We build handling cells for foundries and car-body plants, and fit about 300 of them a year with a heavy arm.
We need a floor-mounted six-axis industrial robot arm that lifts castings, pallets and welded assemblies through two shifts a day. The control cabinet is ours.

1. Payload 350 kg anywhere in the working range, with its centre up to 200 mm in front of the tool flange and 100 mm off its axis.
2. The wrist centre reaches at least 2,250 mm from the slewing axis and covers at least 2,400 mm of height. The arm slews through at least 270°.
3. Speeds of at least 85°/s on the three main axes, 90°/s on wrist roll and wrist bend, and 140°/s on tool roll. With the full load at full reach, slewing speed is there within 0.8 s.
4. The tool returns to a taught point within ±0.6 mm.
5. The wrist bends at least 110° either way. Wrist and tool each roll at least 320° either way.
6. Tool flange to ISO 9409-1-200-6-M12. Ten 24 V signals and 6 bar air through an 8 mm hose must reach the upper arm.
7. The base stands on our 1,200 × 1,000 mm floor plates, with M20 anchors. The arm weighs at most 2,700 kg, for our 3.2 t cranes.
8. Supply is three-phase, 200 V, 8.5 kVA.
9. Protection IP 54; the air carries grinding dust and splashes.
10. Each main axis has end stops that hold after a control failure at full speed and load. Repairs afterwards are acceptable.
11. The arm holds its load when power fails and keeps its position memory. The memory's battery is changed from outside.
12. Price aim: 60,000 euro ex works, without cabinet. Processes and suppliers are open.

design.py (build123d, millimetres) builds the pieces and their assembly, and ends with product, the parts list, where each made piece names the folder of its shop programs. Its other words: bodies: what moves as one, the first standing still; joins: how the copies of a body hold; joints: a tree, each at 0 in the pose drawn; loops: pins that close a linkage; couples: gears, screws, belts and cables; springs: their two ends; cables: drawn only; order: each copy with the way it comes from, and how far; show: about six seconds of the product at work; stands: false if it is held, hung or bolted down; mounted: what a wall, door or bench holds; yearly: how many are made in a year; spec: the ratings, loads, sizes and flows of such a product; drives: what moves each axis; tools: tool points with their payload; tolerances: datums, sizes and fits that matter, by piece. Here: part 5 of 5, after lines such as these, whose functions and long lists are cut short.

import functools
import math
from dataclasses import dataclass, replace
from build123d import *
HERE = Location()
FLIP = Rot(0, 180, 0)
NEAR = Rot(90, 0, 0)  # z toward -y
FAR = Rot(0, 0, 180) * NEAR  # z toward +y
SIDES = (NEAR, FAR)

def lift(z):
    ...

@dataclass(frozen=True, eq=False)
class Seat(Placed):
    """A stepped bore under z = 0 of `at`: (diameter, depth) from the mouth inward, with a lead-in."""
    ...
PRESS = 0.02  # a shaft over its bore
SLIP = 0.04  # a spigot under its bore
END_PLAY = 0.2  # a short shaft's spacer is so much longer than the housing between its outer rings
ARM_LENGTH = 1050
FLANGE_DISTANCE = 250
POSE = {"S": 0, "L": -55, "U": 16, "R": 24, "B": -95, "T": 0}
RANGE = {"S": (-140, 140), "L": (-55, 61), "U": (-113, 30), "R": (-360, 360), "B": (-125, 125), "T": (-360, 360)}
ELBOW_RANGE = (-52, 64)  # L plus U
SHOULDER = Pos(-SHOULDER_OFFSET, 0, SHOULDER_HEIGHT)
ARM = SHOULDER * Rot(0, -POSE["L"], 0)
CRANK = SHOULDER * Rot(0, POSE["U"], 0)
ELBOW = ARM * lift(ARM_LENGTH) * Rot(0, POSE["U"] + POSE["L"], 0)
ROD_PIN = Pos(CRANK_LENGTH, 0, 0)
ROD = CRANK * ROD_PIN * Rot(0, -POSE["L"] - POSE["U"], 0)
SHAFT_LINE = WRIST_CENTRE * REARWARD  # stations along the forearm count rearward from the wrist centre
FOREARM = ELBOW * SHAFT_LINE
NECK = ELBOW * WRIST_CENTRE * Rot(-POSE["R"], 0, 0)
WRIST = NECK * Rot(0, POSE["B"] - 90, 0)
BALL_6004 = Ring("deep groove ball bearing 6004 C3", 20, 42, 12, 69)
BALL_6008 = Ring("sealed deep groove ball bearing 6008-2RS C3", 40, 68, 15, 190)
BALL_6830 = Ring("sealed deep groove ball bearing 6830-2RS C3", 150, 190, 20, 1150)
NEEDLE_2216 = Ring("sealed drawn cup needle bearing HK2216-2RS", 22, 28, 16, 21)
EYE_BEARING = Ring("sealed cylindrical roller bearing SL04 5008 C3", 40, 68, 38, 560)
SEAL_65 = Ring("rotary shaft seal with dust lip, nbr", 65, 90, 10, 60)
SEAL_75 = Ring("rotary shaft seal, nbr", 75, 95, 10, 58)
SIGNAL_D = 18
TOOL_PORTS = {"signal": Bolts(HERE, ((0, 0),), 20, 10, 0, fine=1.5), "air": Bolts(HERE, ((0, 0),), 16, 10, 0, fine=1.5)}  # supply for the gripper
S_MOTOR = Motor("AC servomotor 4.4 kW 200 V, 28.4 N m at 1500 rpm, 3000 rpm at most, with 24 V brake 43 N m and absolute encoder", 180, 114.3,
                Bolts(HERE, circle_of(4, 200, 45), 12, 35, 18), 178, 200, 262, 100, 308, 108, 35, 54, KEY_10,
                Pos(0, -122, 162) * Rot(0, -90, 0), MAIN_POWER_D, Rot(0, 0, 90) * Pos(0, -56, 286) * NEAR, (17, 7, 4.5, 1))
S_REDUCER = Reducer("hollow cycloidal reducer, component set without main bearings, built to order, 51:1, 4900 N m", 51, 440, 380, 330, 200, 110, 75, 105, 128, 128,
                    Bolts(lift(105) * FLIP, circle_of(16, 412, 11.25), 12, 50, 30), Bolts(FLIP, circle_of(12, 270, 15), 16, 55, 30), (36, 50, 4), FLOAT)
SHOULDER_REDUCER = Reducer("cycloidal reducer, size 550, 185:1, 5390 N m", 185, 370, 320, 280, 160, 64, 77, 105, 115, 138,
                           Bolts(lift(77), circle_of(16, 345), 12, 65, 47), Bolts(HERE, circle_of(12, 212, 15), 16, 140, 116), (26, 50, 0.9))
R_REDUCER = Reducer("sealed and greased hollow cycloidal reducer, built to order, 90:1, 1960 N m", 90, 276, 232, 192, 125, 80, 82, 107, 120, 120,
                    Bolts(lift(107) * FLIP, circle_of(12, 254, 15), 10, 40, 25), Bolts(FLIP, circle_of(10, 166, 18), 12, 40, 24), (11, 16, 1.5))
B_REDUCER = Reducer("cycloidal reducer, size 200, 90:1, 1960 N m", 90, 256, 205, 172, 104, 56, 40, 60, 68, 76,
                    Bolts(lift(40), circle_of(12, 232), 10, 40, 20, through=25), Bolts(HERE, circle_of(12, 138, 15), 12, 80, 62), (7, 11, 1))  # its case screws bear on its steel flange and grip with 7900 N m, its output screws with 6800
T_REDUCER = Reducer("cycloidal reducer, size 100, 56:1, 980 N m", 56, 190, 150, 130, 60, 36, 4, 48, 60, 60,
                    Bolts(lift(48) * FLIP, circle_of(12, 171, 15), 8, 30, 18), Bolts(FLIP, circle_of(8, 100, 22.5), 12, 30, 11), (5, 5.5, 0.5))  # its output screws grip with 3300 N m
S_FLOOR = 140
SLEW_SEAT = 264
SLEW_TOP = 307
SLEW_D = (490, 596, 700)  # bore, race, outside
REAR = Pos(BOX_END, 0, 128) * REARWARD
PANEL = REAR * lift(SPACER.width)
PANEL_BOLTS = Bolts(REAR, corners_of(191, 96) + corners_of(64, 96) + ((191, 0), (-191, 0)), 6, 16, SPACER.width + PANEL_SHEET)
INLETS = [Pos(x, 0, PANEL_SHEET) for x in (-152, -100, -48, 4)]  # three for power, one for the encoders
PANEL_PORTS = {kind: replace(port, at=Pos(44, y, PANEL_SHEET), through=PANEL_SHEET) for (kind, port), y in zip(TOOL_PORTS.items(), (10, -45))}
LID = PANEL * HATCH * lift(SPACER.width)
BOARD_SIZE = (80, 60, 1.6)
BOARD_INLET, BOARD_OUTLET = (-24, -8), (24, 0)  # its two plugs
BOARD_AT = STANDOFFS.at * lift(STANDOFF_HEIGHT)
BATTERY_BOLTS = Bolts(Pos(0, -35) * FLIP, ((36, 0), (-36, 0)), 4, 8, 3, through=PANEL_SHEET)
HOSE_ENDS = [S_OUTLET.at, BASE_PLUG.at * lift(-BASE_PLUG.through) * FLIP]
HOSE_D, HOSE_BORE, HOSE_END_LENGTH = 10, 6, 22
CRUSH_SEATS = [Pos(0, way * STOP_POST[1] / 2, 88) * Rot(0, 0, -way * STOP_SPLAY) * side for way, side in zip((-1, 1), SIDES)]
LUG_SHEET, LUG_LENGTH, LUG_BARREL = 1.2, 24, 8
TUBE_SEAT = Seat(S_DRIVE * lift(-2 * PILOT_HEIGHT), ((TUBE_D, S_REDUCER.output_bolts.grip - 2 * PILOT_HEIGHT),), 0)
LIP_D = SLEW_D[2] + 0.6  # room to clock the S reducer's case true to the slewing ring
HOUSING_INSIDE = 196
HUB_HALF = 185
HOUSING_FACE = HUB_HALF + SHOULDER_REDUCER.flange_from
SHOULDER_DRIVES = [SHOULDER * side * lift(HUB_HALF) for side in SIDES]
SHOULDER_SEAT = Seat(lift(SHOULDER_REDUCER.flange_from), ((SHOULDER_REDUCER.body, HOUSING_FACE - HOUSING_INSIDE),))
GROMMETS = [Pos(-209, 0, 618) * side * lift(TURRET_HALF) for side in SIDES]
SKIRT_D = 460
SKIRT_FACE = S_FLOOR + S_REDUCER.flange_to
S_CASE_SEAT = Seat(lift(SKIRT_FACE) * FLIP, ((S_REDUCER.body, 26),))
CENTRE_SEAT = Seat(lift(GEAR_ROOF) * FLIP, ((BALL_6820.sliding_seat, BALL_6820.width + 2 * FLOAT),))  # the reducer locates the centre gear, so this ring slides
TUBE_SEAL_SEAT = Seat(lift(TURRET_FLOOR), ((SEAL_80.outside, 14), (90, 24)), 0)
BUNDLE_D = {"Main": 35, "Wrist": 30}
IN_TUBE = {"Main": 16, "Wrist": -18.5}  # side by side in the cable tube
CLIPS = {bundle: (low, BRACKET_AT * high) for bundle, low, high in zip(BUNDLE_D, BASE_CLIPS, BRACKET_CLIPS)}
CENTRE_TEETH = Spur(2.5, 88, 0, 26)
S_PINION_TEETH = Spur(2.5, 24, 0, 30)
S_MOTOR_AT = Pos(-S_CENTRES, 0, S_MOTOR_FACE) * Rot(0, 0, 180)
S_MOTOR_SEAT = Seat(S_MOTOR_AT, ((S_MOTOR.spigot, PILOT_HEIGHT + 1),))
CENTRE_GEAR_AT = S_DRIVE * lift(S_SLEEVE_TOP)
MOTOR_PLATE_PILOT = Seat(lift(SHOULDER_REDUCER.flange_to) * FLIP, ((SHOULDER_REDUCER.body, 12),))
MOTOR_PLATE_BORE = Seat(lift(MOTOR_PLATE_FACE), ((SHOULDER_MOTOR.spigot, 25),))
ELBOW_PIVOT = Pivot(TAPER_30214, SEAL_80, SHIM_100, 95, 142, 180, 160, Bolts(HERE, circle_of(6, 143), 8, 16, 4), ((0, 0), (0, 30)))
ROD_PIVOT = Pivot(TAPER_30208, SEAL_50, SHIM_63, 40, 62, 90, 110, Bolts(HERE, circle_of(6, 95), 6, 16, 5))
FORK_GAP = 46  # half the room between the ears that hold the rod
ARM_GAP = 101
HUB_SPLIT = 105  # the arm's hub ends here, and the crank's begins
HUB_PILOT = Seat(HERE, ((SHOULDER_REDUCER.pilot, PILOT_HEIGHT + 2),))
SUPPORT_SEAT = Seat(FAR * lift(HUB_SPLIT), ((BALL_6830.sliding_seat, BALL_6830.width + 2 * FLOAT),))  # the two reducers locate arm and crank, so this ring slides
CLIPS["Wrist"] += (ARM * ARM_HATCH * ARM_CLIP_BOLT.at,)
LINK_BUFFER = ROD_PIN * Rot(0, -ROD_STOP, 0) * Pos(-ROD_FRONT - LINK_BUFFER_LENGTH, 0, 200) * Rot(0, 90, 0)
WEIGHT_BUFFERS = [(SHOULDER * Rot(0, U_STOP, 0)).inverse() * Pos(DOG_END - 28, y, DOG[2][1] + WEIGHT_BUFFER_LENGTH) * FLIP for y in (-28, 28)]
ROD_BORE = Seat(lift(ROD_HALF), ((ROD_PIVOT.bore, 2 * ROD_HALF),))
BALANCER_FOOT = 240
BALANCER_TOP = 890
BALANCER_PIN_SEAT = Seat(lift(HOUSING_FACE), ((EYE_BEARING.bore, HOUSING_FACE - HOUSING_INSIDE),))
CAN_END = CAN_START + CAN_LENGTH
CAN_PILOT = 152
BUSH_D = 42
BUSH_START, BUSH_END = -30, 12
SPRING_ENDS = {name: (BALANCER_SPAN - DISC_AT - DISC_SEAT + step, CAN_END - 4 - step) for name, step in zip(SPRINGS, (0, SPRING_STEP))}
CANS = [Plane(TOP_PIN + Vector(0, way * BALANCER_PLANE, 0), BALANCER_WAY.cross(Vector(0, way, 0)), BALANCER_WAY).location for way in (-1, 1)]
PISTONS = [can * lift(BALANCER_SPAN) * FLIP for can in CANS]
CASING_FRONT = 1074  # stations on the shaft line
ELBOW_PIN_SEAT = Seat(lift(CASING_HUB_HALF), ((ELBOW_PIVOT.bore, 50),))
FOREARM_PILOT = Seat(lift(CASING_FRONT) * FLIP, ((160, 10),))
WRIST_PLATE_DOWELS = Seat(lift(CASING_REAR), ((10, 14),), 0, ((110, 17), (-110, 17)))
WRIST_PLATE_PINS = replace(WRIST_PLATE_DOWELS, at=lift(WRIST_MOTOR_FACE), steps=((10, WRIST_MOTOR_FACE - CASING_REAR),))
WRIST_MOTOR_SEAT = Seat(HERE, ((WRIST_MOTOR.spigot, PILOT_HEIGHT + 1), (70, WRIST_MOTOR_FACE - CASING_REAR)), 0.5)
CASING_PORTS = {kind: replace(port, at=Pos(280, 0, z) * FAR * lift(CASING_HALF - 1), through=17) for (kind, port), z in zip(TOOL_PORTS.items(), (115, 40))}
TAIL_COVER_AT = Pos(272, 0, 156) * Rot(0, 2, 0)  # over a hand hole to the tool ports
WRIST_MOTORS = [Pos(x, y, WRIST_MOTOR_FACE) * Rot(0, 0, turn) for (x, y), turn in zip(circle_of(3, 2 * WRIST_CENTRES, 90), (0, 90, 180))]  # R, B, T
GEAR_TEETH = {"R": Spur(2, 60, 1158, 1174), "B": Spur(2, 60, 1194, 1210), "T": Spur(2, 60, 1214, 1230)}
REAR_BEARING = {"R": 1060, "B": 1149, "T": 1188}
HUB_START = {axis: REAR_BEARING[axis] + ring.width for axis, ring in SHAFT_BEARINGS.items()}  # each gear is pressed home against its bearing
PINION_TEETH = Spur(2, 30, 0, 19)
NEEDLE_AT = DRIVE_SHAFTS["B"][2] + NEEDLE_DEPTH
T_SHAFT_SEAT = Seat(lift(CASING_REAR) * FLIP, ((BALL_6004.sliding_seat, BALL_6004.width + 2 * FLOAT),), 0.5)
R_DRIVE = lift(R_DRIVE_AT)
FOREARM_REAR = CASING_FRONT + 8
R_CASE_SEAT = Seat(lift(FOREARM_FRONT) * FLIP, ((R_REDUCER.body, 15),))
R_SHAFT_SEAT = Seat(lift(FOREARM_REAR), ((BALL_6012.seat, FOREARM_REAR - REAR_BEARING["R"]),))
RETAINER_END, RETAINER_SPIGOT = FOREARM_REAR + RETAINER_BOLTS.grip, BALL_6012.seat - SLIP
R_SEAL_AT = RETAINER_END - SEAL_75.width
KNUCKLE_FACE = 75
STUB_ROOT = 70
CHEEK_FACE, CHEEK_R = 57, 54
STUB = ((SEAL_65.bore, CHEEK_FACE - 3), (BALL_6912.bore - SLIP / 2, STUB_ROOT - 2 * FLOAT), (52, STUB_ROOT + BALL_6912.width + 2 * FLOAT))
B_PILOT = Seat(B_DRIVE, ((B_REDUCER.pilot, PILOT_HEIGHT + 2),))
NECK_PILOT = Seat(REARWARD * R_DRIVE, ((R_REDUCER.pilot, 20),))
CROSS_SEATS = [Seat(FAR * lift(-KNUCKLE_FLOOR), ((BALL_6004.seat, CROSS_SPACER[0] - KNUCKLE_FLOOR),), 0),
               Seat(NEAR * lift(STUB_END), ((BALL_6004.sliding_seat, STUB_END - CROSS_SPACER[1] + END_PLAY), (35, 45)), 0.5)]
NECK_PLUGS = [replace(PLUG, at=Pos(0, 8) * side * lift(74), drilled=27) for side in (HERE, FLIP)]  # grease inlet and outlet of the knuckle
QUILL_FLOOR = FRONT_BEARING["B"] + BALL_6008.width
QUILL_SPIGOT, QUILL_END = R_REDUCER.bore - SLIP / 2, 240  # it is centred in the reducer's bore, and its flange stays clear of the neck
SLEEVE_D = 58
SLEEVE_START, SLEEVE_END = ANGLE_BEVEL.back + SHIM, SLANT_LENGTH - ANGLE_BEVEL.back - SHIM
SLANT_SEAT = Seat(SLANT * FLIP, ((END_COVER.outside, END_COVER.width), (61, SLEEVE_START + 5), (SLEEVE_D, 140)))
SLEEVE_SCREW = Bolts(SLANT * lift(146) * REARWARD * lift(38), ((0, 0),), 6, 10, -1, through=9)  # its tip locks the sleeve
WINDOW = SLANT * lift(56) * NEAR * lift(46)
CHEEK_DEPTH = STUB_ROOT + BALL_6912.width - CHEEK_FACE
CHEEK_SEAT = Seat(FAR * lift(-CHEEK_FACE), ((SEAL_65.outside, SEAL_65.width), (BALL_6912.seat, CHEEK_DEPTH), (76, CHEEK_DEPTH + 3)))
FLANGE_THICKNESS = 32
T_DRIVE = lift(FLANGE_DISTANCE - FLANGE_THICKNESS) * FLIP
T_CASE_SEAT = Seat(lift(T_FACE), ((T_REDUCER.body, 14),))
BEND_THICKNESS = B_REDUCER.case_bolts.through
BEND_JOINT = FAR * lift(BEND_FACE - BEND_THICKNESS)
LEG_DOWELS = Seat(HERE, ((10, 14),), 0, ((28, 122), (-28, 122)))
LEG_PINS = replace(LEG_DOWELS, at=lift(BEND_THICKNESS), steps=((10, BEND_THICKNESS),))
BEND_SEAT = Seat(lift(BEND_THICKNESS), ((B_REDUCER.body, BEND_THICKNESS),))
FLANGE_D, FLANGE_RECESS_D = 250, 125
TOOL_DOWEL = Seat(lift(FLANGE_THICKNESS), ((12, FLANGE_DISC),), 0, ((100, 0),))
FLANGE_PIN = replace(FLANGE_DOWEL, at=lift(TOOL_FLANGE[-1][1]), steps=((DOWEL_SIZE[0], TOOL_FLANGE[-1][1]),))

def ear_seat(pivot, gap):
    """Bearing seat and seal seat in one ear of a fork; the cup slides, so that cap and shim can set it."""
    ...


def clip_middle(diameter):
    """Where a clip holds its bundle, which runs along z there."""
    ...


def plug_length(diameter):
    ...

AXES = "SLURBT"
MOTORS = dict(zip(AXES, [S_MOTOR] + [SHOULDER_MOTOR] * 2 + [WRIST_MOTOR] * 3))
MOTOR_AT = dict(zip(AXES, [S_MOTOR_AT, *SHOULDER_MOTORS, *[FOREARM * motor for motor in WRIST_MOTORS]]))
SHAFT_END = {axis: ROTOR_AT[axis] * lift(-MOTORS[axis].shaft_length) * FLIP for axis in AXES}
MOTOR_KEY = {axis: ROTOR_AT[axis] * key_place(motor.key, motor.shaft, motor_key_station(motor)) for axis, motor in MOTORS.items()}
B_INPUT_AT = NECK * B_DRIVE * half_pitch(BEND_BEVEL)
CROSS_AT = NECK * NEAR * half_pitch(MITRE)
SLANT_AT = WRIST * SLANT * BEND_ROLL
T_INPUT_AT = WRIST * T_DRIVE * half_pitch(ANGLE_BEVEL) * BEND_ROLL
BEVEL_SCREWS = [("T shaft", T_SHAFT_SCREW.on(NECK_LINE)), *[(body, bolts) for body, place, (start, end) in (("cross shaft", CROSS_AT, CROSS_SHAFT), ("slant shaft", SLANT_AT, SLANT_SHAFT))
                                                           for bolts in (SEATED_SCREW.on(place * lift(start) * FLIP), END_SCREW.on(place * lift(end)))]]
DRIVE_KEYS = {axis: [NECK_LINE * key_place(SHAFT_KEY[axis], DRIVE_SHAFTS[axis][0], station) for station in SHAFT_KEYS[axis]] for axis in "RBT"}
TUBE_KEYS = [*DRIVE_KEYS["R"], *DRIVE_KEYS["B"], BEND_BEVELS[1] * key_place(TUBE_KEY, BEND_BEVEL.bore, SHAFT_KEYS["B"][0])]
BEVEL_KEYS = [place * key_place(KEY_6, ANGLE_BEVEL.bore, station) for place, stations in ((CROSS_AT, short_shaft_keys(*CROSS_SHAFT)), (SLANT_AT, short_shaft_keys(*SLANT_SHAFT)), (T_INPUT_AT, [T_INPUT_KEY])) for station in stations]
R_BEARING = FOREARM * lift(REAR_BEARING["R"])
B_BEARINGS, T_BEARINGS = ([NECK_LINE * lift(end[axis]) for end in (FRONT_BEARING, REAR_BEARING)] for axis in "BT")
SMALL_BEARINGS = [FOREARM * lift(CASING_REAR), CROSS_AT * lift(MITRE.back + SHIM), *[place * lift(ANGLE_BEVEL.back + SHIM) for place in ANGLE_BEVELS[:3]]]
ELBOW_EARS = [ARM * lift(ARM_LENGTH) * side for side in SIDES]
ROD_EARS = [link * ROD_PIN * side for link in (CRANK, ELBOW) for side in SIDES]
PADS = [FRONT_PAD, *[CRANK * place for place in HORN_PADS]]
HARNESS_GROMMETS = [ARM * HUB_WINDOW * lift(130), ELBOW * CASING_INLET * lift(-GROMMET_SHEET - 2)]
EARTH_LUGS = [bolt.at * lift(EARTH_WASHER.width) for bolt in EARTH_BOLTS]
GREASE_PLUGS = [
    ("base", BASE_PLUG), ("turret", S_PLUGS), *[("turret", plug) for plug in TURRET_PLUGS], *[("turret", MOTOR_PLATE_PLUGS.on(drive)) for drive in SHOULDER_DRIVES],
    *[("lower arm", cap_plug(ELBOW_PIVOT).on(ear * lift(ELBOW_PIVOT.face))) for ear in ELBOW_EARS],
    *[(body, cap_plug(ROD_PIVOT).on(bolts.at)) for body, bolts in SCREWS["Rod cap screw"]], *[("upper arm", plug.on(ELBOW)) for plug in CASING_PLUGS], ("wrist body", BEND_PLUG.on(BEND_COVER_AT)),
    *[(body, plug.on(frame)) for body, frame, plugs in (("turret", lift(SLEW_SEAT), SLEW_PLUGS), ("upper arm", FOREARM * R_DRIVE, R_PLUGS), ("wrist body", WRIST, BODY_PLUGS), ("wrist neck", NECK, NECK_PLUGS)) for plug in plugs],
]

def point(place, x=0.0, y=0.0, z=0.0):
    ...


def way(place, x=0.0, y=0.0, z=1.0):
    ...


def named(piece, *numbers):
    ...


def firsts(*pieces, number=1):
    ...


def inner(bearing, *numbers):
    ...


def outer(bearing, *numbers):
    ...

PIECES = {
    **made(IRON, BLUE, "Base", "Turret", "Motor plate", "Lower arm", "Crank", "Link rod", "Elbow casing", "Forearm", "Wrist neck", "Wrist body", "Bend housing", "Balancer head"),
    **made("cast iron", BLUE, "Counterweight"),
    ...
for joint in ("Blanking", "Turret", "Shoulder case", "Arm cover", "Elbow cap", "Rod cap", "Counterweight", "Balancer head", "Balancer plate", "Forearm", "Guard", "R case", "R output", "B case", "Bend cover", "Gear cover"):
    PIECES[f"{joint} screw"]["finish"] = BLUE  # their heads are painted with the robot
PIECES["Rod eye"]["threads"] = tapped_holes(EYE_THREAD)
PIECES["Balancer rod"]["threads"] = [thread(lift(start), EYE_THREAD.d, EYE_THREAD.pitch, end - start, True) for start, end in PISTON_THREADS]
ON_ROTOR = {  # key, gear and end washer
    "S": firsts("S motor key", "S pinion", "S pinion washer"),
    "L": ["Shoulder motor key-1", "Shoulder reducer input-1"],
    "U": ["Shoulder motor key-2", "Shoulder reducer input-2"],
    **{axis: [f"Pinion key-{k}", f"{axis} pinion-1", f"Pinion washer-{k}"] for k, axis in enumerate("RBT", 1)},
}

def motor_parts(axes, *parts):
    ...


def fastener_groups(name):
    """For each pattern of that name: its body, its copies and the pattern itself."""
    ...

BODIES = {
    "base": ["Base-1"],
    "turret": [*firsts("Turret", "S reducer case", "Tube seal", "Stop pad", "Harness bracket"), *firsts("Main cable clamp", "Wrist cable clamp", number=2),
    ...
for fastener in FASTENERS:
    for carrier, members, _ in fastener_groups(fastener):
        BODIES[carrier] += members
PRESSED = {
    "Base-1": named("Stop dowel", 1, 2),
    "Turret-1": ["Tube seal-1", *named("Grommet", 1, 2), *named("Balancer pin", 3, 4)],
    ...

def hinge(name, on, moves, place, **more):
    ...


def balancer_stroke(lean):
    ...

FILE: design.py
JOINTS = [
    hinge("S", "base", "turret", lift(SLEW_TOP)),
    # L and U limit each other: the controller keeps their sum, from upright and level, within the elbow's range.
    # So U reaches both its ends only while L follows it, not after one setting of L
    hinge("L", "turret", "lower arm", SHOULDER * NEAR, after={"U": -13}),
    hinge("U", "turret", "crank", SHOULDER * FAR, after={"L": 114}),
    hinge("elbow", "lower arm", "upper arm", ELBOW * FAR, range=[end - POSE["L"] - POSE["U"] for end in ELBOW_RANGE]),
    hinge("rod pivot", "crank", "link rod", ROD * FAR),
    hinge("R", "upper arm", "wrist neck", FOREARM * R_DRIVE * FLIP),
    hinge("B", "wrist neck", "wrist body", NECK * FAR),
    hinge("T", "wrist body", "flange", WRIST * T_DRIVE * FLIP),
    *[hinge(f"balancer swing {k}", "lower arm", f"can {k}", can * FAR) for k, can in enumerate(CANS, 1)],
    *[{**hinge(f"balancer stroke {k}", f"can {k}", f"piston {k}", can * lift(CAN_END)), "type": "slide", "range": [balancer_stroke(0) - 1, balancer_stroke(RANGE["L"][1]) + 1]} for k, can in enumerate(CANS, 1)],
    hinge("centre gear", "turret", "centre gear", CENTRE_GEAR_AT),
    hinge("R shaft", "upper arm", "R shaft", R_BEARING),
    hinge("B shaft", "wrist neck", "B shaft", B_BEARINGS[0]),
    hinge("T shaft", "wrist neck", "T shaft", T_BEARINGS[0]),
    hinge("B input", "wrist neck", "B input", B_INPUT_AT),
    hinge("cross shaft", "wrist neck", "cross shaft", SMALL_BEARINGS[1]),
    hinge("slant shaft", "wrist body", "slant shaft", SMALL_BEARINGS[3]),
    hinge("T input", "wrist body", "T input", T_INPUT_AT),
    *[hinge(f"{axis} rotor", "turret" if axis in "SLU" else "upper arm", f"{axis} rotor", MOTOR_AT[axis]) for axis in AXES],
]


def couple(follows, drive, ratio, *between, **more):
    return {"follows": follows, "drive": drive, "ratio": ratio, "between": list(between), **more}


# Each ratio holds while the other axes stand still; what R adds to the B and T motors, and B to the cross shaft, is left out
COUPLES = [
    couple("centre gear", "S", S_REDUCER.ratio, "S reducer input-1", "S reducer output-1", unit=True),
    couple("S rotor", "centre gear", -CENTRE_TEETH.teeth / S_PINION_TEETH.teeth, "S pinion-1", "Centre gear-1"),
    couple("L rotor", "L", SHOULDER_REDUCER.ratio, "Shoulder reducer input-1", "Shoulder reducer output-1", unit=True),
    couple("U rotor", "U", SHOULDER_REDUCER.ratio, "Shoulder reducer input-2", "Shoulder reducer output-2", unit=True),
    couple("R shaft", "R", R_REDUCER.ratio, "R reducer input-1", "R reducer output-1", unit=True),
    couple("B input", "B", -B_REDUCER.ratio, "B reducer input-1", "B reducer case-1", unit=True),
    couple("B shaft", "B input", -1, "Bend bevel gear-1", "Bend bevel gear-2"),
    couple("T input", "T", -T_REDUCER.ratio, "T reducer input-1", "T reducer output-1", unit=True),
    couple("slant shaft", "T input", 1, "Angle bevel gear-3", "Angle bevel gear-4"),
    couple("cross shaft", "slant shaft", 1, "Angle bevel gear-1", "Angle bevel gear-2"),
    couple("T shaft", "cross shaft", -1, "Mitre gear-1", "Mitre gear-2"),
    *[couple(f"{axis} rotor", f"{axis} shaft", -GEAR_TEETH[axis].teeth / PINION_TEETH.teeth, f"{axis} pinion-1", f"{axis} gear-1") for axis in "RBT"],
]

# Rated and peak torque at the joint (the lesser of the reducer's rating and motor x ratio x 0.8), and speed
# Within the elbow's range, weight and payload ask 4000 N m of U, or 5100 with the load's centre 571 from the wrist centre, where B is at its rating;
RATINGS = {"S": (4250, 10600, 95), "L": (5180, 12900, 95), "U": (5180, 12900, 95), "R": (1960, 4900, 100), "B": (1960, 4900, 100), "T": (980, 2450, 160)}
# The wrist is a differential: the controller adds 2 x R to the B and T motors, and 2 x B to the T motor, so T turns with both R and B
TURNS_WITH = {"B": {"with": "R"}, "T": {"with": "B"}}

def cable(diameter, start, stations, end):
    """A lead from one place to another, each of which looks out along it, through stations of (body, point)."""
    points = [(start[0], point(start[1])), *stations, (end[0], point(end[1]))]
    ways = [way(start[1])]
    for before, here, after in zip(points, points[1:], points[2:]):
        ways.append(way(HERE, *((Vector(here[1]) - Vector(before[1])).normalized() + (Vector(after[1]) - Vector(here[1])).normalized())))
    return {"d": diameter, "finish": "black rubber", "through": [[body, at, along] for (body, at), along in zip(points, ways + [way(end[1], z=-1)])]}


# Each lead: its diameter, its connector and its height there
LEADS = {
    **{(axis, "power"): (16, inlet, -25) for inlet, axis in enumerate("LUS")},
    **{(axis, "power"): (10, inlet, 12) for inlet, axis in enumerate("RBT")},
    **{(axis, "signal"): (7, 3, 12 * k - 42) for k, axis in enumerate(AXES)},
}
# Where each lead lies in its bundle: radius and angle
LANES = {
    **{(axis, kind): (radius, 120 * k + turn) for k, axis in enumerate("SLU") for kind, radius, turn in (("power", 9.4, 0), ("signal", 13, 60))},
    **{(axis, kind): (9.8, 105 * k + turn) for k, axis in enumerate("RBT") for kind, turn in (("power", 0), ("signal", 52.5))},
    ("tool", "signal"): (9.8, 306), ("tool", "air"): (0, 0),
}
TOOL_LEAD_D = {"signal": 7, "air": 8}
SLACK_LOOP = [(32, -70, 522), (0, -150, 505), (-90, -168, 445), (-205, -150, 515), (-275, -125, 610)]  # in the turret, for the range of L
SLACK_COIL = [(-25, 85, 490), (8, -30, 545), (-55, -108, 600), (-125, -45, 650), (-112, 45, 700), (-70, 35, 770), (-62, 0, 835)]  # in the lower arm, for the elbow


def stations(body, frame, *points):
    return [(body, point(frame, *at)) for at in points]


def bundle_line(bundle):
    """The middle of a bundle, from its clamp in the base to where its leads part."""
    low, high, *in_arm = (clip * clip_middle(BUNDLE_D[bundle]) for clip in CLIPS[bundle])
    y = IN_TUBE[bundle]
    line = stations("base", Pos(low.position), (14, 0, 0), (-14, 0, 0)) + stations("base", HERE, (135, y, 68), (62, y, 38), (14, y, 60), (0, y, 102), (0, y, 150))
    line += stations("turret", HERE, (0, y, 300), (0, y, 355)) + stations("turret", Pos(high.position), (0, 0, -14), (0, 0, 12))
    if bundle == "Wrist":
        hub, inlet = HARNESS_GROMMETS
        line += stations("turret", HERE, *SLACK_LOOP) + stations("lower arm", hub, (0, 0, 50), (0, 0, 10), (0, 0, -15)) + stations("lower arm", ARM, (-15, -85, 25), (-55, -25, 150), (-62, 70, 255))
        line += stations("lower arm", ARM * Pos((ARM.inverse() * in_arm[0]).position), (0, 0, -14), (0, 0, 14)) + stations("lower arm", ARM, *SLACK_COIL)
        line += stations("upper arm", inlet, (0, 0, 40), (0, 0, 10), (0, 0, -15)) + stations("upper arm", ELBOW, (-52, 0, 54), (15, 0, 74), (125, 0, 66), (188, 0, 118))
    return line


def in_lane(line, radius, turn):
    """The stations of a lead that keeps its place in a bundle."""
    route, across = [], Vector(0, 1, 0)
    spots = [Vector(at) for _, at in line]
    runs = [(b - a).normalized() for a, b in zip(spots, spots[1:])]
    for (body, at), before, after in zip(line, runs[:1] + runs, runs + runs[-1:]):
        along = (before + after).normalized()
        across = (across - along * across.dot(along)).normalized()
        route += stations(body, Plane(at, across, along).location * Rot(0, 0, turn), (radius, 0, 0))
    return route


def inlet_terminal(inlet, height):
    return "base", PANEL * INLETS[inlet] * Pos(0, height, -16) * FLIP


def motor_lead(axis, kind):
    diameter, inlet, height = LEADS[axis, kind]
    motor, power, bundle = MOTORS[axis], kind == "power", "Main" if axis in "SLU" else "Wrist"
    plug = MOTOR_AT[axis] * (motor.power_at * lift(plug_length(motor.power_d)) if power else motor.signal_at * lift(plug_length(SIGNAL_D)))
    route = in_lane(bundle_line(bundle), *LANES[axis, kind])
    if axis == "S":
        route += stations("turret", HERE, *([(60, 48, 528), (52, 108, 528)] if power else [(25, 60, 545), (-100, 120, 560), (-250, 90, 600), (-288, 30, 630)]))
    elif axis in "LU":
        side, grommet, up = -1 if axis == "L" else 1, GROMMETS[axis == "U"], -3.5 if power else 8
        route += stations("turret", HERE, (30, 18 + side * 35, 560 + 2 * up), (-25, side * 104, 598 + up), (-128, side * 110, 614 + up), (-186, side * 132, 617 + up))
        route += stations("turret", grommet, (0, up, -62), (0, up, -38), (0, up, 12), (0, up, 30)) + stations("turret", plug, (side * -30, -70, 160) if power else (side * -45, -45, 180))
    else:
        end = (ELBOW.inverse() * plug).position
        route += stations("upper arm", ELBOW, (202 if power else 196, end.Y, end.Z - 36))
    return cable(diameter, inlet_terminal(inlet, height), route, ("turret" if axis in "SLU" else "upper arm", plug))


def tool_lead(kind):
    """The gripper's signal lead or air hose, from the connector plate to the far side of the elbow casing."""
    start, end = (frame * ports[kind].at * lift(-ports[kind].length) * FLIP for frame, ports in ((PANEL, PANEL_PORTS), (ELBOW, CASING_PORTS)))
    route = in_lane(bundle_line("Wrist"), *LANES["tool", kind])[:-1] + stations("upper arm", ELBOW, (215, -8, 35 + CASING_PORTS[kind].at.position.Z / 2), (268, 16, 8 + 0.9 * CASING_PORTS[kind].at.position.Z))
    return cable(TOOL_LEAD_D[kind], ("base", start), route + stations("upper arm", end, (0, 0, 15)), ("upper arm", end))


LUG_MOUTHS = [lug * lift(LUG_BARREL / 2) * NEAR * lift(LUG_LENGTH) for lug in EARTH_LUGS]
EARTH_ROUTES = [[(330, -215, 80), (150, -270, 70), (25, -225, 88)], [(330, -165, 84), (215, -215, 80), (130, -195, 92)], [(330, -112, 92), (205, -112, 92)]]
EARTH_LEADS = [cable(6, inlet_terminal(inlet, 44), stations("base", HERE, *route), ("base", mouth)) for inlet, (route, mouth) in enumerate(zip(EARTH_ROUTES, LUG_MOUTHS))]
GREASE_HOSE = cable(HOSE_D, ("base", HOSE_ENDS[0] * lift(HOSE_END_LENGTH)), stations("base", HERE, (45, 100, 42), (250, 140, 60), (330, 150, 160), (372, 80, 200), (420, 22, 176)), ("base", HOSE_ENDS[1] * lift(HOSE_END_LENGTH)))
BATTERY_LEADS = [
    cable(3, ("base", LID * BATTERY_BOLTS.at * Pos(-20, 0, 19)), stations("base", LID * BOARD_AT, (-24, -35, 45)), ("base", LID * BOARD_AT * Pos(*BOARD_INLET, BOARD_SIZE[2]))),
    cable(5, ("base", LID * BOARD_AT * Pos(*BOARD_OUTLET, BOARD_SIZE[2])), stations("base", LID * BOARD_AT, (28, 2, 70), (55, 8, 150), (105, 14, 150), (118, 17, 70)), inlet_terminal(3, 40)),  # a loop lets the lid come out
]


def put(members, place=None, travel=0, x=0.0, y=0.0, z=1.0):
    """A step of the order: the copies come from along an axis of `place`."""
    members = [members] if isinstance(members, str) else members
    return {"put": members, **({"from": way(place, x, y, z), "travel": travel} if place is not None else {})}


def fasten(name, *which):
    groups = fastener_groups(name)
    return [put(members, bolts.at, bolts.length + 15) for _, members, bolts in ([groups[k] for k in which] if which else groups)]


def fasten_from_outside(name, over=3):
    """Screws of a ring under an overhang: each is brought in radially, then goes down."""
    (_, members, bolts), = fastener_groups(name)
    return [{"put": [member], "path": [[(bolts.length + over) * v for v in way(bolts.at)], [700 * v for v in way(bolts.at, x, y, 0)]]} for member, (x, y) in zip(members, bolts.points)]


def fasten_from_beside(name, travel, side):
    """Screws that something stands behind: each is brought in from `side`, which is found from its place."""
    return [{"put": [member], "path": [[travel * v for v in way(place)], [700 * v for v in way(side(place))]]} for _, members, bolts in fastener_groups(name) for member, place in zip(members, bolts.places())]


def aside(name, steps):
    return {"group": name, "steps": steps}


def group(name, steps, place, travel, **along):
    return [aside(name, steps), put("@" + name, place, travel, **along)]


def bearing(label, number=1):
    return inner(label, number) + outer(label, number)


def reducer_unit(label):
    return firsts(f"{label} reducer case", f"{label} reducer output", f"{label} reducer input")


def fit_motor(axis, travel):
    key, *rest = ON_ROTOR[axis]
    steps = [put(motor_parts(axis, "stator", "rotor", "brake", "encoder")), put(key, MOTOR_KEY[axis], 20), *[put(part, SHAFT_END[axis], 100) for part in rest], *fasten("Pinion screw, thread lock", AXES.index(axis))]
    return group(f"{axis} motor", steps, MOTOR_AT[axis], travel)


def fit_ears(label, ears):
    return [step for k, ear in enumerate(ears, 1) for step in (put(f"{label} seal-{k}", ear, 70), put(bearing(label, k), ear, 60))]


def fit_caps(label, ears):
    return [put(f"{label} {part}-{k}", ear, 30) for k, ear in enumerate(ears, 1) for part in ("shim", "cap")] + fasten(f"{label} cap screw")


def fit_balancer(k):
    can, side = CANS[k - 1], SIDES[k - 1]
    steps = [
        put(f"Balancer plate-{k}"), put(f"Guide bush-{k}", can, 70, z=-1), put(f"Balancer rod-{k}", can, 400), put(f"Rod wiper-{k}", can, 200),
        *[put(f"{part}-{k}", can, 350, z=-1) for part in ("Balancer buffer", "Inner spring", "Balancer spring")],
        put(f"Spring disc-{k}", can, 80, z=-1), put(f"Disc nut-{k}", can, 60, z=-1), {**put(f"Guide band-{k}"), "in_place": "wound"},
        put(f"Balancer tube-{k}", can, 360, z=-1), *fasten("Balancer plate screw", k - 1),
        put(f"Balancer head-{k}", can, 20, z=-1), *fasten("Balancer head screw", k - 1),
        put(f"Rod eye-{k}", can, 40), put(bearing("Eye", k), side, 60), put(bearing("Eye", k + 2), side, 60),
    ]
    return [put(named("Balancer pin", k, k + 2), side, 80), *group(f"balancer {k}", steps, side, 200), put(named("Pin cap", k, k + 2), side, 20)]


def deep_key(key, place, travel=130):
    """A key that is brought in along the forearm, then pressed down."""
    return {"put": [key], "path": [[8 * v for v in way(place)], [travel * v for v in way(FOREARM)]]}


def stack(place, travel, *parts, z=1.0):
    """Parts that go onto a shaft one after the other, from the same end."""
    return [put(part, place, travel, z=z) for part in parts]


def end_screw(number):
    return [put(f"Bevel washer-{number}", BEVEL_SCREWS[number - 1][1].at, 20), *fasten("Bevel screw, thread lock", number - 1)]


def fit_long_shaft(axis, shim, seal, keys, bevel):
    """The B shaft comes from the front with its bearings, the T shaft from the rear through the needle bearing; then both ends are built up."""
    locating = stack(FOREARM, 60, f"{axis} support ring-1", bearing(axis), z=-1)
    if axis == "B":
        shaft = group("B shaft", [put("B shaft-1"), put("Needle bearing-1", FOREARM, 80, z=-1), *locating], FOREARM, 1250, z=-1)
    else:
        shaft = [put("T shaft-1", FOREARM, 1250), *locating]
    return [*shaft, put(shim, FOREARM, 50, z=-1), deep_key(keys[0], DRIVE_KEYS[axis][0], -60),
            *stack(FOREARM, 50, seal, bevel, z=-1), *stack(FOREARM, 110, f"{axis} support ring-2", bearing(axis, 2)), deep_key(keys[1], DRIVE_KEYS[axis][1]), *stack(FOREARM, 110, f"{axis} shaft seal-1", f"{axis} gear-1")]


# The base stands on trestles for the screws from below. Flanges of grease rooms get liquid gasket, and screws that enter them thread sealant
# The turret is tapped over on its snug screws until the S reducer's case runs true within 0.02, read through a drain, and is then drawn tight.
# The carrier settles in the pin ring while the motor turns the input, and its screws are drawn last
# Cone and cup of a taper bearing are pressed in one after the other. The balancers are closed in a press, and drawn out onto their pins with the arm upright
# The harness is drawn in before its clamps, grommets and plugs are closed on it
ORDER = [
    put("Base-1"), *fasten("Blanking screw"), put("Cable tube-1", FLIP, 370), *fasten("Cable tube screw"),
    put(bearing("Slewing"), HERE, 120), *fasten("Slewing ring screw"),
    aside("S drive", [put(reducer_unit("S")), put("Centre gear-1", HERE, 30), *fasten("Centre gear screw"), put(bearing("Centre"), HERE, 30)]),
    *group("turret", [put("Turret-1"), put("Tube seal-1", HERE, 40), put("@S drive", FLIP, 120), *fasten("S case screw")], HERE, 260),
    *fasten_from_outside("Turret screw", 45),
    put(named("Stop dowel", 1, 2), HERE, 40), put("Stop block-1", HERE, 120), put(named("Stop block screw", 1, 2, 3, 4), HERE, 110),
    *[put(f"{part}-{k}", seat, travel) for k, seat in enumerate(CRUSH_SEATS, 1) for part, travel in (("Crush tube", 20), ("Crush tube screw, thread lock", 190))],
    *fasten("Grease plug", 0, 1, 2, 3), put("Harness bracket-1", HERE, 150), *fasten("Bracket screw"),
    *[put(f"{bundle} cable clamp-{k}", clip, 30) for bundle, clips in CLIPS.items() for k, clip in enumerate(clips[:2], 1)], *fasten("Clip screw, thread lock", 0, 1, 2, 3), *fit_motor("S", 900), *fasten("S motor screw"),
    *fasten("S output screw"), put("Grease hose end-1", HOSE_ENDS[0], 20), {"put": ["Grease hose end-2"], "path": [[90 * v for v in way(HOSE_ENDS[1])], [200 * v for v in way(REAR)]]},
    *stack(FLIP, 20, named("Earth washer", 1, 2, 3), named("Earth lug", 1, 2, 3)), *fasten("Earth screw"),
    put("Main power plug-1", S_MOTOR_AT * S_MOTOR.power_at, 20), put("Encoder plug-1", S_MOTOR_AT * S_MOTOR.signal_at, 20),
    put("Stop pad-1", HERE, 30), *fasten("Pad screw, thread lock", 0), put(named("Lifting eye", 1, 2), HERE, 60), put("Grommet-1", NEAR, 50), put("Grommet-2", FAR, 50),
    aside("crank", [put("Crank-1"), put(bearing("Hub"), NEAR, 220), put(named("Stop pad", 2, 3), PADS[1], 30), *fasten("Pad screw, thread lock", 1, 2), put("Link buffer-1", CRANK * LINK_BUFFER, 100)]),
    *group("arm and crank", [put("Lower arm-1"), put("@crank", FAR, 400)], HERE, 600, x=0.3),
    *[step for k, side in enumerate(SIDES, 1)
      for step in group(f"shoulder reducer {k}", [put(firsts("Shoulder reducer case", "Shoulder reducer output", number=k)), put(f"Carrier cap-{k}", side, 20, z=-1)], side, 120)], *fasten("Shoulder output screw"),
    put("Motor plate-1", NEAR, 60), put("Motor plate-2", FAR, 60), *fasten("Shoulder case screw"), *fasten("Grease plug", 4, 5), *fit_motor("L", 120), *fit_motor("U", 120), *fasten("Shoulder motor screw"),
    *group("upper arm", [put("Elbow casing-1"), put("Forearm-1", FOREARM, 60, z=-1), *fasten_from_outside("Forearm screw")], ARM, 400), put("Elbow pin-1", NEAR, 380), *fit_ears("Elbow", ELBOW_EARS), *fit_caps("Elbow", ELBOW_EARS),
    put("Link rod-1", CRANK, 300, x=1, z=0), put(named("Rod pin", 1, 2), NEAR, 200), *fit_ears("Rod", ROD_EARS),
    *group("counterweight", [put("Counterweight-1"), put(named("Stop buffer", 1, 2), CRANK * WEIGHT_BUFFERS[0], 80)], CRANK, 100, x=1, z=0),
    *fasten_from_beside("Counterweight screw", 60, lambda place: SIDES[place.position.Y > 0]), *fit_caps("Rod", ROD_EARS),
    put(reducer_unit("R"), FOREARM, 80, z=-1), *fasten("R case screw"), *group("R shaft", [put("R shaft-1"), put("Tube key-1", TUBE_KEYS[0], 20)], FOREARM, 920),
    *stack(FOREARM, 190, "R support ring-1", bearing("R")), *group("retainer", [put("Bearing retainer-1"), put("R shaft seal-1", FOREARM, 20)], FOREARM, 170), *fasten("Retainer screw, thread lock"),
    deep_key("Tube key-2", TUBE_KEYS[1]), put("R gear-1", FOREARM, 170),
    put("Bevel quill-1", FOREARM, 30, z=-1), *fasten("Quill screw"), *fit_long_shaft("B", "Bend shim-1", "B shaft seal-2", named("Tube key", 3, 4), "Bend bevel gear-1"),
    *fit_long_shaft("T", "Bevel shim-1", "Mitre seal-1", named("Shaft key", 1, 2), "Mitre gear-1"), *end_screw(1), put(bearing("Small"), FOREARM, 30),
    put(named("Dowel", 1, 2), FOREARM, 30), put("Wrist motor plate-1", FOREARM, 40), *fasten("Wrist plate screw"),
    *fit_motor("R", 110), *fit_motor("B", 75), *fit_motor("T", 65), *fasten_from_beside("Wrist motor screw", 260, lambda place: ELBOW),
    aside("cross shaft", [put("Cross shaft-1"), put("Bevel key-1", BEVEL_KEYS[0], 20), put("Mitre gear-2", CROSS_AT, 40, z=-1), *end_screw(2), put("Bevel shim-2", CROSS_AT, 100)]),
    *group("neck", [put("Wrist neck-1"), *fasten("Grease plug", -2, -1), put(bearing("Small", 2), CROSS_AT, 140, z=-1), put("@cross shaft", CROSS_AT, 220, z=-1), *stack(CROSS_AT, 80, "Cross spacer-1", bearing("Small", 3), "Bevel shim-3"),
                    put("Bevel key-2", BEVEL_KEYS[1], 20), put("Angle bevel gear-1", CROSS_AT, 40), *end_screw(3)], FOREARM, 260, z=-1),
    *fasten_from_outside("R output screw"),
    aside("T drive", [put(reducer_unit("T")), put("Bevel shim-7", T_INPUT_AT, 40), put("Bevel key-5", BEVEL_KEYS[4], 20), *stack(T_INPUT_AT, 40, "Angle bevel gear-4", "Bevel shim-6", "Bevel circlip-1")]),
    aside("slant shaft", [put("Slant sleeve-1"), put(bearing("Small", 4), SLANT_AT, 30, z=-1), *stack(SLANT_AT, 150, "Slant shaft-1", "Slant spacer-1", bearing("Small", 5)),
                          *[step for k, z in ((2, -1), (3, 1)) for step in (put(f"Bevel shim-{k + 2}", SLANT_AT, 40, z=z), put(f"Bevel key-{k + 1}", BEVEL_KEYS[k], 20),
                                                                            put(f"Angle bevel gear-{k}", SLANT_AT, 40, z=z), *end_screw(k + 2))]]),
    *group("wrist body", [put("Wrist body-1"), put("@T drive", WRIST, 100), *fasten("T case screw"), put("@slant shaft", SLANT_AT, 230, z=-1),
                          put("Sleeve screw, thread lock-1", WRIST * SLEEVE_SCREW.at, 20), *stack(WRIST * FAR, 40, named("Dowel", 3, 4), bearing("Cheek"), "Cheek seal-1")], CROSS_AT, 260),
    put("Bend housing-1", WRIST * FAR, 40), *fasten("Bend housing screw"),
    *group("B drive", [put(reducer_unit("B")), put("Bend shim-2", CROSS_AT, 40), put("Tube key-5", CROSS_AT, 40), put("Bend bevel gear-2", CROSS_AT, 40),
                       put("Bend washer-1", CROSS_AT, 40), *fasten("Bevel screw, thread lock", -1)], WRIST * FAR, 120), *fasten("B output screw"),
    *fasten("B case screw"), put("Bend cover-1", WRIST * FAR, 50), *fasten("Bend cover screw"), put("Sealing cap-1", SLANT_AT, 20, z=-1), put("Gear cover-1", WRIST * WINDOW, 20), *fasten("Gear cover screw"),
    put("Diamond pin-1", WRIST, 30), put("Tool flange-1", WRIST, 30), *fasten("Flange screw"),
    *group("arm cover", [put("Arm cover-1"), put("Wrist cable clamp-3", NEAR, 30), *fasten("Clip screw, thread lock", 4)], FAR, 60), *fasten("Arm cover screw"),
    *fit_balancer(1), *fit_balancer(2), *fasten("Pin cap screw, thread lock"), *fasten("Grease plug", *range(6, len(GREASE_PLUGS) - len(NECK_PLUGS))), *fasten("Grease nipple"),
    *[put(f"Main power plug-{k}", MOTOR_AT[axis] * MOTORS[axis].power_at, 20) for k, axis in enumerate("LU", 2)],
    *[put(f"Encoder plug-{k}", MOTOR_AT[axis] * MOTORS[axis].signal_at, 20) for k, axis in enumerate("LU", 2)],
    put(named("Wrist power plug", 1, 2, 3) + named("Encoder plug", 4, 5, 6), FOREARM, 70), put("Motor guard-1", ELBOW, 100), *fasten("Guard screw"),
    *[put(f"Harness grommet-{k}", grommet, 40) for k, grommet in enumerate(HARNESS_GROMMETS, 1)],
    *stack(NEAR, 60, *named("Inner weight", 1, 2, 3), "Left weight-1"), *stack(FAR, 60, *named("Inner weight", 4, 5, 6), "Right weight-1"), *fasten("Side weight screw"),
    put("Plate gasket-1", REAR, 20), put(named("Gasket spacer", *range(1, len(PANEL_BOLTS.points) + 1)), REAR, 20),
    *group("connector plate", [put("Connector plate-1"), put(firsts("Tool socket", "Air coupling"), REAR, 20), put(named("Connector gasket", 1, 2, 3, 4), REAR, 20),
                               put(named("Power connector", 1, 2, 3) + ["Encoder connector-1"], REAR, 40), *fasten("Connector screw")], REAR, 60),
    *fasten("Connector plate screw"), put(firsts("Tool socket", "Air coupling", number=2), FAR, 20), put("Tail cover-1", ELBOW * TAIL_COVER_AT, 20), *fasten("Tail cover screw"),
    put("Lid gasket-1", REAR, 20), put(named("Gasket spacer", 11, 12, 13, 14), REAR, 20),
    *group("battery lid", [put("Battery lid-1"), put(named("Standoff", 1, 2, 3, 4), REAR, 20, z=-1), put(firsts("Battery board", "Backup battery"), REAR, 20, z=-1), *fasten("Board screw")], REAR, 60),
    *fasten("Lid screw"),
]


def bore_fit(seat, step=0, size=None, position=0.05):
    """A step of a seat: H7, or H8 from a diameter of 200 up, unless `size` is given; its axis lies within `position` of its place."""
    (d, depth), top = seat.steps[step], seat.steps[step - 1][1] * bool(step)
    return [{"at": point(place, z=-(top + depth) / 2), "d": d, "size": size or ("H7" if d < 200 else "H8"), "position": position, "ra": 1.6} for place in seat.places()]


def round_fit(place, d, size="h7", position=0.05, ra=1.6):
    return [{"at": point(place), "d": d, "size": size, "position": position, "ra": ra}]


def toleranced(*fits, faces=(), place=0.1, datums=()):
    """Seats and other fits, and the faces that set a stack; the datums are the face that the piece seats on and its register."""
    features = [feature for fit in fits for feature in (bore_fit(fit) if isinstance(fit, Seat) else fit)]
    return {"general": "ISO 2768-mK", **({"datums": [list(spot) for spot in datums]} if datums else {}), "features": features + [{"at": list(spot), "place": place} for spot in faces]}


RESET_POSITION = 0.1  # of holes that are bored or reamed in another set-up than their datums
ROD_EAR_SEATS = [bore_fit(ear_seat(ROD_PIVOT, FORK_GAP).on(ROD_PIN * side), position=RESET_POSITION) for side in SIDES]
PIN_POSITION = 0.25  # of the balancers' pins, which only set the length of the springs
UPPER_PIN_FITS = [{"at": [EYE_BEARING.bore / 2, -(HOUSING_FACE + HOUSING_INSIDE) / 2, BALANCER_TOP], "size": "H7", "position": PIN_POSITION, "ra": 1.6}]  # both seats, on one axis
# The classes lie on the sizes as drawn, which have their press or slip in them already
TOLERANCES = {
    "Base": toleranced(TUBE_SEAT, round_fit(lift(SLEW_SEAT + 2), SLEW_D[0] - SLIP, "h8"), faces=[(0, SLEW_D[0] / 2 + 5, SLEW_SEAT), (0, S_REDUCER.pilot / 2 + 10, S_FLOOR)]),
    "Turret": toleranced(bore_fit(S_CASE_SEAT, position=0.15), CENTRE_SEAT, S_MOTOR_SEAT, *[SHOULDER_SEAT.on(drive) for drive in SHOULDER_DRIVES], *[bore_fit(BALANCER_PIN_SEAT.on(SHOULDER * lift(BALANCER_FOOT) * side), position=PIN_POSITION) for side in SIDES],
                         bore_fit(TUBE_SEAL_SEAT, size="H8", position=0.1), round_fit(lift(SLEW_TOP - 2), LIP_D, "H9", 0.2),
                         faces=[(0, SLEW_D[1] / 2 + 10, SLEW_TOP), (0, SKIRT_D / 2 - 5, SKIRT_FACE), point(CENTRE_SEAT.at, 0, 56, -CENTRE_SEAT.steps[0][1]), *[point(drive * SHOULDER_SEAT.at, 190) for drive in SHOULDER_DRIVES]]),
    "Motor plate": toleranced(MOTOR_PLATE_PILOT, MOTOR_PLATE_BORE),
    "Lower arm": toleranced(HUB_PILOT.on(NEAR * lift(HUB_HALF)), SUPPORT_SEAT, *[ear_seat(ELBOW_PIVOT, ARM_GAP).on(lift(ARM_LENGTH) * side) for side in SIDES], UPPER_PIN_FITS,
                            faces=[(0, -HUB_HALF, 90), *[(30, way * HOUSING_FACE, BALANCER_TOP) for way in (-1, 1)]], datums=[(0, -HUB_HALF, 90), (0, 3 - HUB_HALF, SHOULDER_REDUCER.pilot / 2)]),
    "Link rod": toleranced(*[bore_fit(ROD_BORE.on(lift(end) * NEAR), position=0.25) for end in (0, ARM_LENGTH)]),
    "Crank": toleranced(HUB_PILOT.on(FAR * lift(HUB_HALF)), round_fit(FAR * lift(HUB_SPLIT - BALL_6830.width / 2), BALL_6830.bore + PRESS, "js7", 0.1), *ROD_EAR_SEATS,
                        faces=[(0, HUB_HALF, 90)], datums=[(0, HUB_HALF, 90), (0, HUB_SPLIT - BALL_6830.width / 2, (BALL_6830.bore + PRESS) / 2)]),  # the pilot is ground true to the spigot
    "Balancer plate": toleranced(round_fit(lift(BUSH_START + 8), BUSH_D, "H7"), round_fit(lift(-2), CAN_PILOT - SLIP)),
    "Elbow casing": toleranced(FOREARM_PILOT.on(SHAFT_LINE), *ROD_EAR_SEATS, *[bore_fit(seat, position=RESET_POSITION) for seat in (WRIST_PLATE_DOWELS.on(SHAFT_LINE), *[ELBOW_PIN_SEAT.on(side) for side in SIDES])]),
    "Wrist motor plate": toleranced(T_SHAFT_SEAT, WRIST_PLATE_PINS, *[WRIST_MOTOR_SEAT.on(motor) for motor in WRIST_MOTORS]),
    "Forearm": toleranced(R_CASE_SEAT, bore_fit(R_SHAFT_SEAT, position=0.03), round_fit(lift(CASING_FRONT + 4), FOREARM_PILOT.steps[0][0] - SLIP, "js7", 0.12),
                          faces=[(0, 45, REAR_BEARING["R"]), (70, 0, FOREARM_REAR)], place=0.05),  # both seats are ground true to the spigot
    "Bearing retainer": toleranced(round_fit(lift(FOREARM_REAR - 2), RETAINER_SPIGOT), round_fit(lift(R_SEAL_AT + 4), SEAL_75.outside, "H8"), faces=[(45, 0, HUB_START["R"] + END_PLAY), (57, 0, FOREARM_REAR)], place=0.03),
    "B shaft": toleranced(round_fit(lift(NEEDLE_AT + NEEDLE_2216.width / 2), NEEDLE_2216.seat, "JS6", 0.02, 0.8)),
    "T shaft": toleranced(round_fit(lift(NEEDLE_AT + NEEDLE_2216.width / 2), NEEDLE_2216.bore, "h6", 0.02, 0.2)),
    "Bevel quill": toleranced(round_fit(lift(QUILL_FLOOR - 5), BALL_6008.seat, "JS6", 0.02, 0.8), round_fit(lift(QUILL_END - 3), QUILL_SPIGOT, "js6", 0.02, 0.8)),
    "Wrist neck": toleranced(B_PILOT, NECK_PILOT, bore_fit(CROSS_SEATS[0], size="JS6"), CROSS_SEATS[1], round_fit(NEAR * lift(STUB_ROOT + 5), STUB[1][0], "js7"), round_fit(NEAR * lift(CHEEK_FACE + 5), SEAL_65.bore, "h9", ra=0.8),
                             faces=[(0, KNUCKLE_FACE, 82), (0, -STUB[0][1], 42)]),
    "Wrist body": toleranced(T_CASE_SEAT, bore_fit(CHEEK_SEAT, size="H8"), bore_fit(CHEEK_SEAT, 1, "JS6"), bore_fit(SLANT_SEAT, 2), LEG_DOWELS.on(BEND_JOINT), faces=[point(BEND_JOINT, 0, 140), point(CHEEK_SEAT.at, 0, -40, -CHEEK_DEPTH)]),
    "Slant sleeve": toleranced(round_fit(lift(100), SLEEVE_D + 2 * PRESS, "js6", 0.03), round_fit(lift(SLEEVE_START + 6), BALL_6004.seat, "JS6", 0.03), round_fit(lift(SLEEVE_END - 6), BALL_6004.sliding_seat, "JS7", 0.03)),
    "Bend housing": toleranced(bore_fit(BEND_SEAT, size="H7"), LEG_PINS, faces=[(0, 140, 0), (0, 140, BEND_THICKNESS)]),
    "Tool flange": toleranced(round_fit(lift(FLANGE_THICKNESS - 8), FLANGE_D, "h8"), round_fit(lift(FLANGE_THICKNESS - 4), FLANGE_RECESS_D, "H7"), round_fit(lift(2), T_REDUCER.pilot, "H7"), TOOL_DOWEL, FLANGE_PIN),
    "together": [["Elbow casing", "Wrist motor plate"], ["Wrist body", "Bend housing"]],
}

product = {
    "name": "Six-axis industrial robot arm, 350 kg, with parallel link",
    "yearly": 300,

    "pieces": PIECES,
    "bodies": BODIES,
    "joins": [[part, seat, "press"] for seat, parts in PRESSED.items() for part in parts] + [["Bevel circlip-1", "T reducer input-1", "snap"]],
    "joints": JOINTS,
    "loops": [{"between": ["link rod", "upper arm"], "at": point(ELBOW * ROD_PIN), "axis": [0, 1, 0]},
              *[{"between": [f"piston {k}", "turret"], "at": point(piston), "axis": [0, 1, 0]} for k, piston in enumerate(PISTONS, 1)]],
    "couples": COUPLES,
    "springs": [{"copy": f"{spring}-{k}", "from": [f"piston {k}", point(can, z=start)], "to": [f"can {k}", point(can, z=end)]} for spring, (start, end) in SPRING_ENDS.items() for k, can in enumerate(CANS, 1)],
    "drives": [{"joint": axis, "by": motor_parts(axis, "stator", "rotor"), "rated": rated, "peak": peak, "speed": speed, "brake": True, **TURNS_WITH.get(axis, {})} for axis, (rated, peak, speed) in RATINGS.items()],
    "tools": [{"on": "Tool flange-1", "at": point(WRIST, z=FLANGE_DISTANCE), "payload_kg": 350}],
    # The controller stands in a cabinet of its own (three-phase 200 V, 8.5 kVA); its cables end at the base's four connectors.
    # Motor rail: six servo amplifiers, 200 V three-phase. S 33 A, L and U 42 A each, through the 16 mm leads (4 x 10 mm2); R, B and T 17 A each, through the 10 mm leads (4 x 2.5 mm2).
    #   Their cores are ETFE, for 150 C: bundled, they bear 51 and 21 A for good. Peaks of 2.5 times (105 and 43 A) last under 3 s; the motor plugs bear 150 and 46 A, the base's poles 140 and 70.
    #   L and R come through Power connector-1, U and B through Power connector-2, S and T through Power connector-3.
    # Earth: the fourth core of each power lead earths its motor and the link that carries it; a 10 mm2 lead from each power connector earths the base, on an Earth lug and screw of its own.
    # Brake rail: 24 V, 6 A from the cabinet's brake relays; a pair in each motor's power lead, 1 A each. The brakes close by spring when it drops.
    # Encoder rail: 5 V, 1.5 A from the amplifiers, with the serial data, through Encoder connector-1 and the six 7 mm leads.
    # Backup rail: 3.6 V, under 1 mA, from Backup battery-1 through Battery board-1 to a pair in each encoder lead.
    # Tool supply: 24 V, 2 A and ten signals from the cabinet's I/O, from Tool socket-1 to Tool socket-2; air at 6 bar through the 8 mm hose between the two air couplings.
    # The stop buttons on cabinet and pendant open two contactors, which cut the motor rail and the brake rail.
    "cables": [motor_lead(*lead) for lead in LEADS] + [tool_lead(kind) for kind in TOOL_PORTS] + EARTH_LEADS + BATTERY_LEADS + [GREASE_HOSE],
    "order": ORDER,
    "show": [
        {"move": {"S": -50, "L": 90, "U": -45, "R": -24, "B": 34, "T": 90}, "seconds": 1.6},
        {"move": {"L": 50, "U": -10, "B": -1}, "seconds": 0.9},
        {"move": {"S": 105, "L": 80, "U": -25, "R": 66, "B": 65, "T": -120}, "seconds": 2},
        {"move": {"S": 0, "L": 0, "U": 0, "R": 0, "B": 0, "T": 0}, "seconds": 1.6},
    ],
    "tolerances": TOLERANCES,
    "stands": False,
    "mounted": ["Base-1"],
    # IP 54 holds for motors, plugs and grease rooms; the hollows of base and arms are open below, and drain
    "spec": {"grams": 2200000, "volts": 200, "watts": 8500, "ip": 54, "mates": [["Tool flange-1", "PCD 200"]]},
}
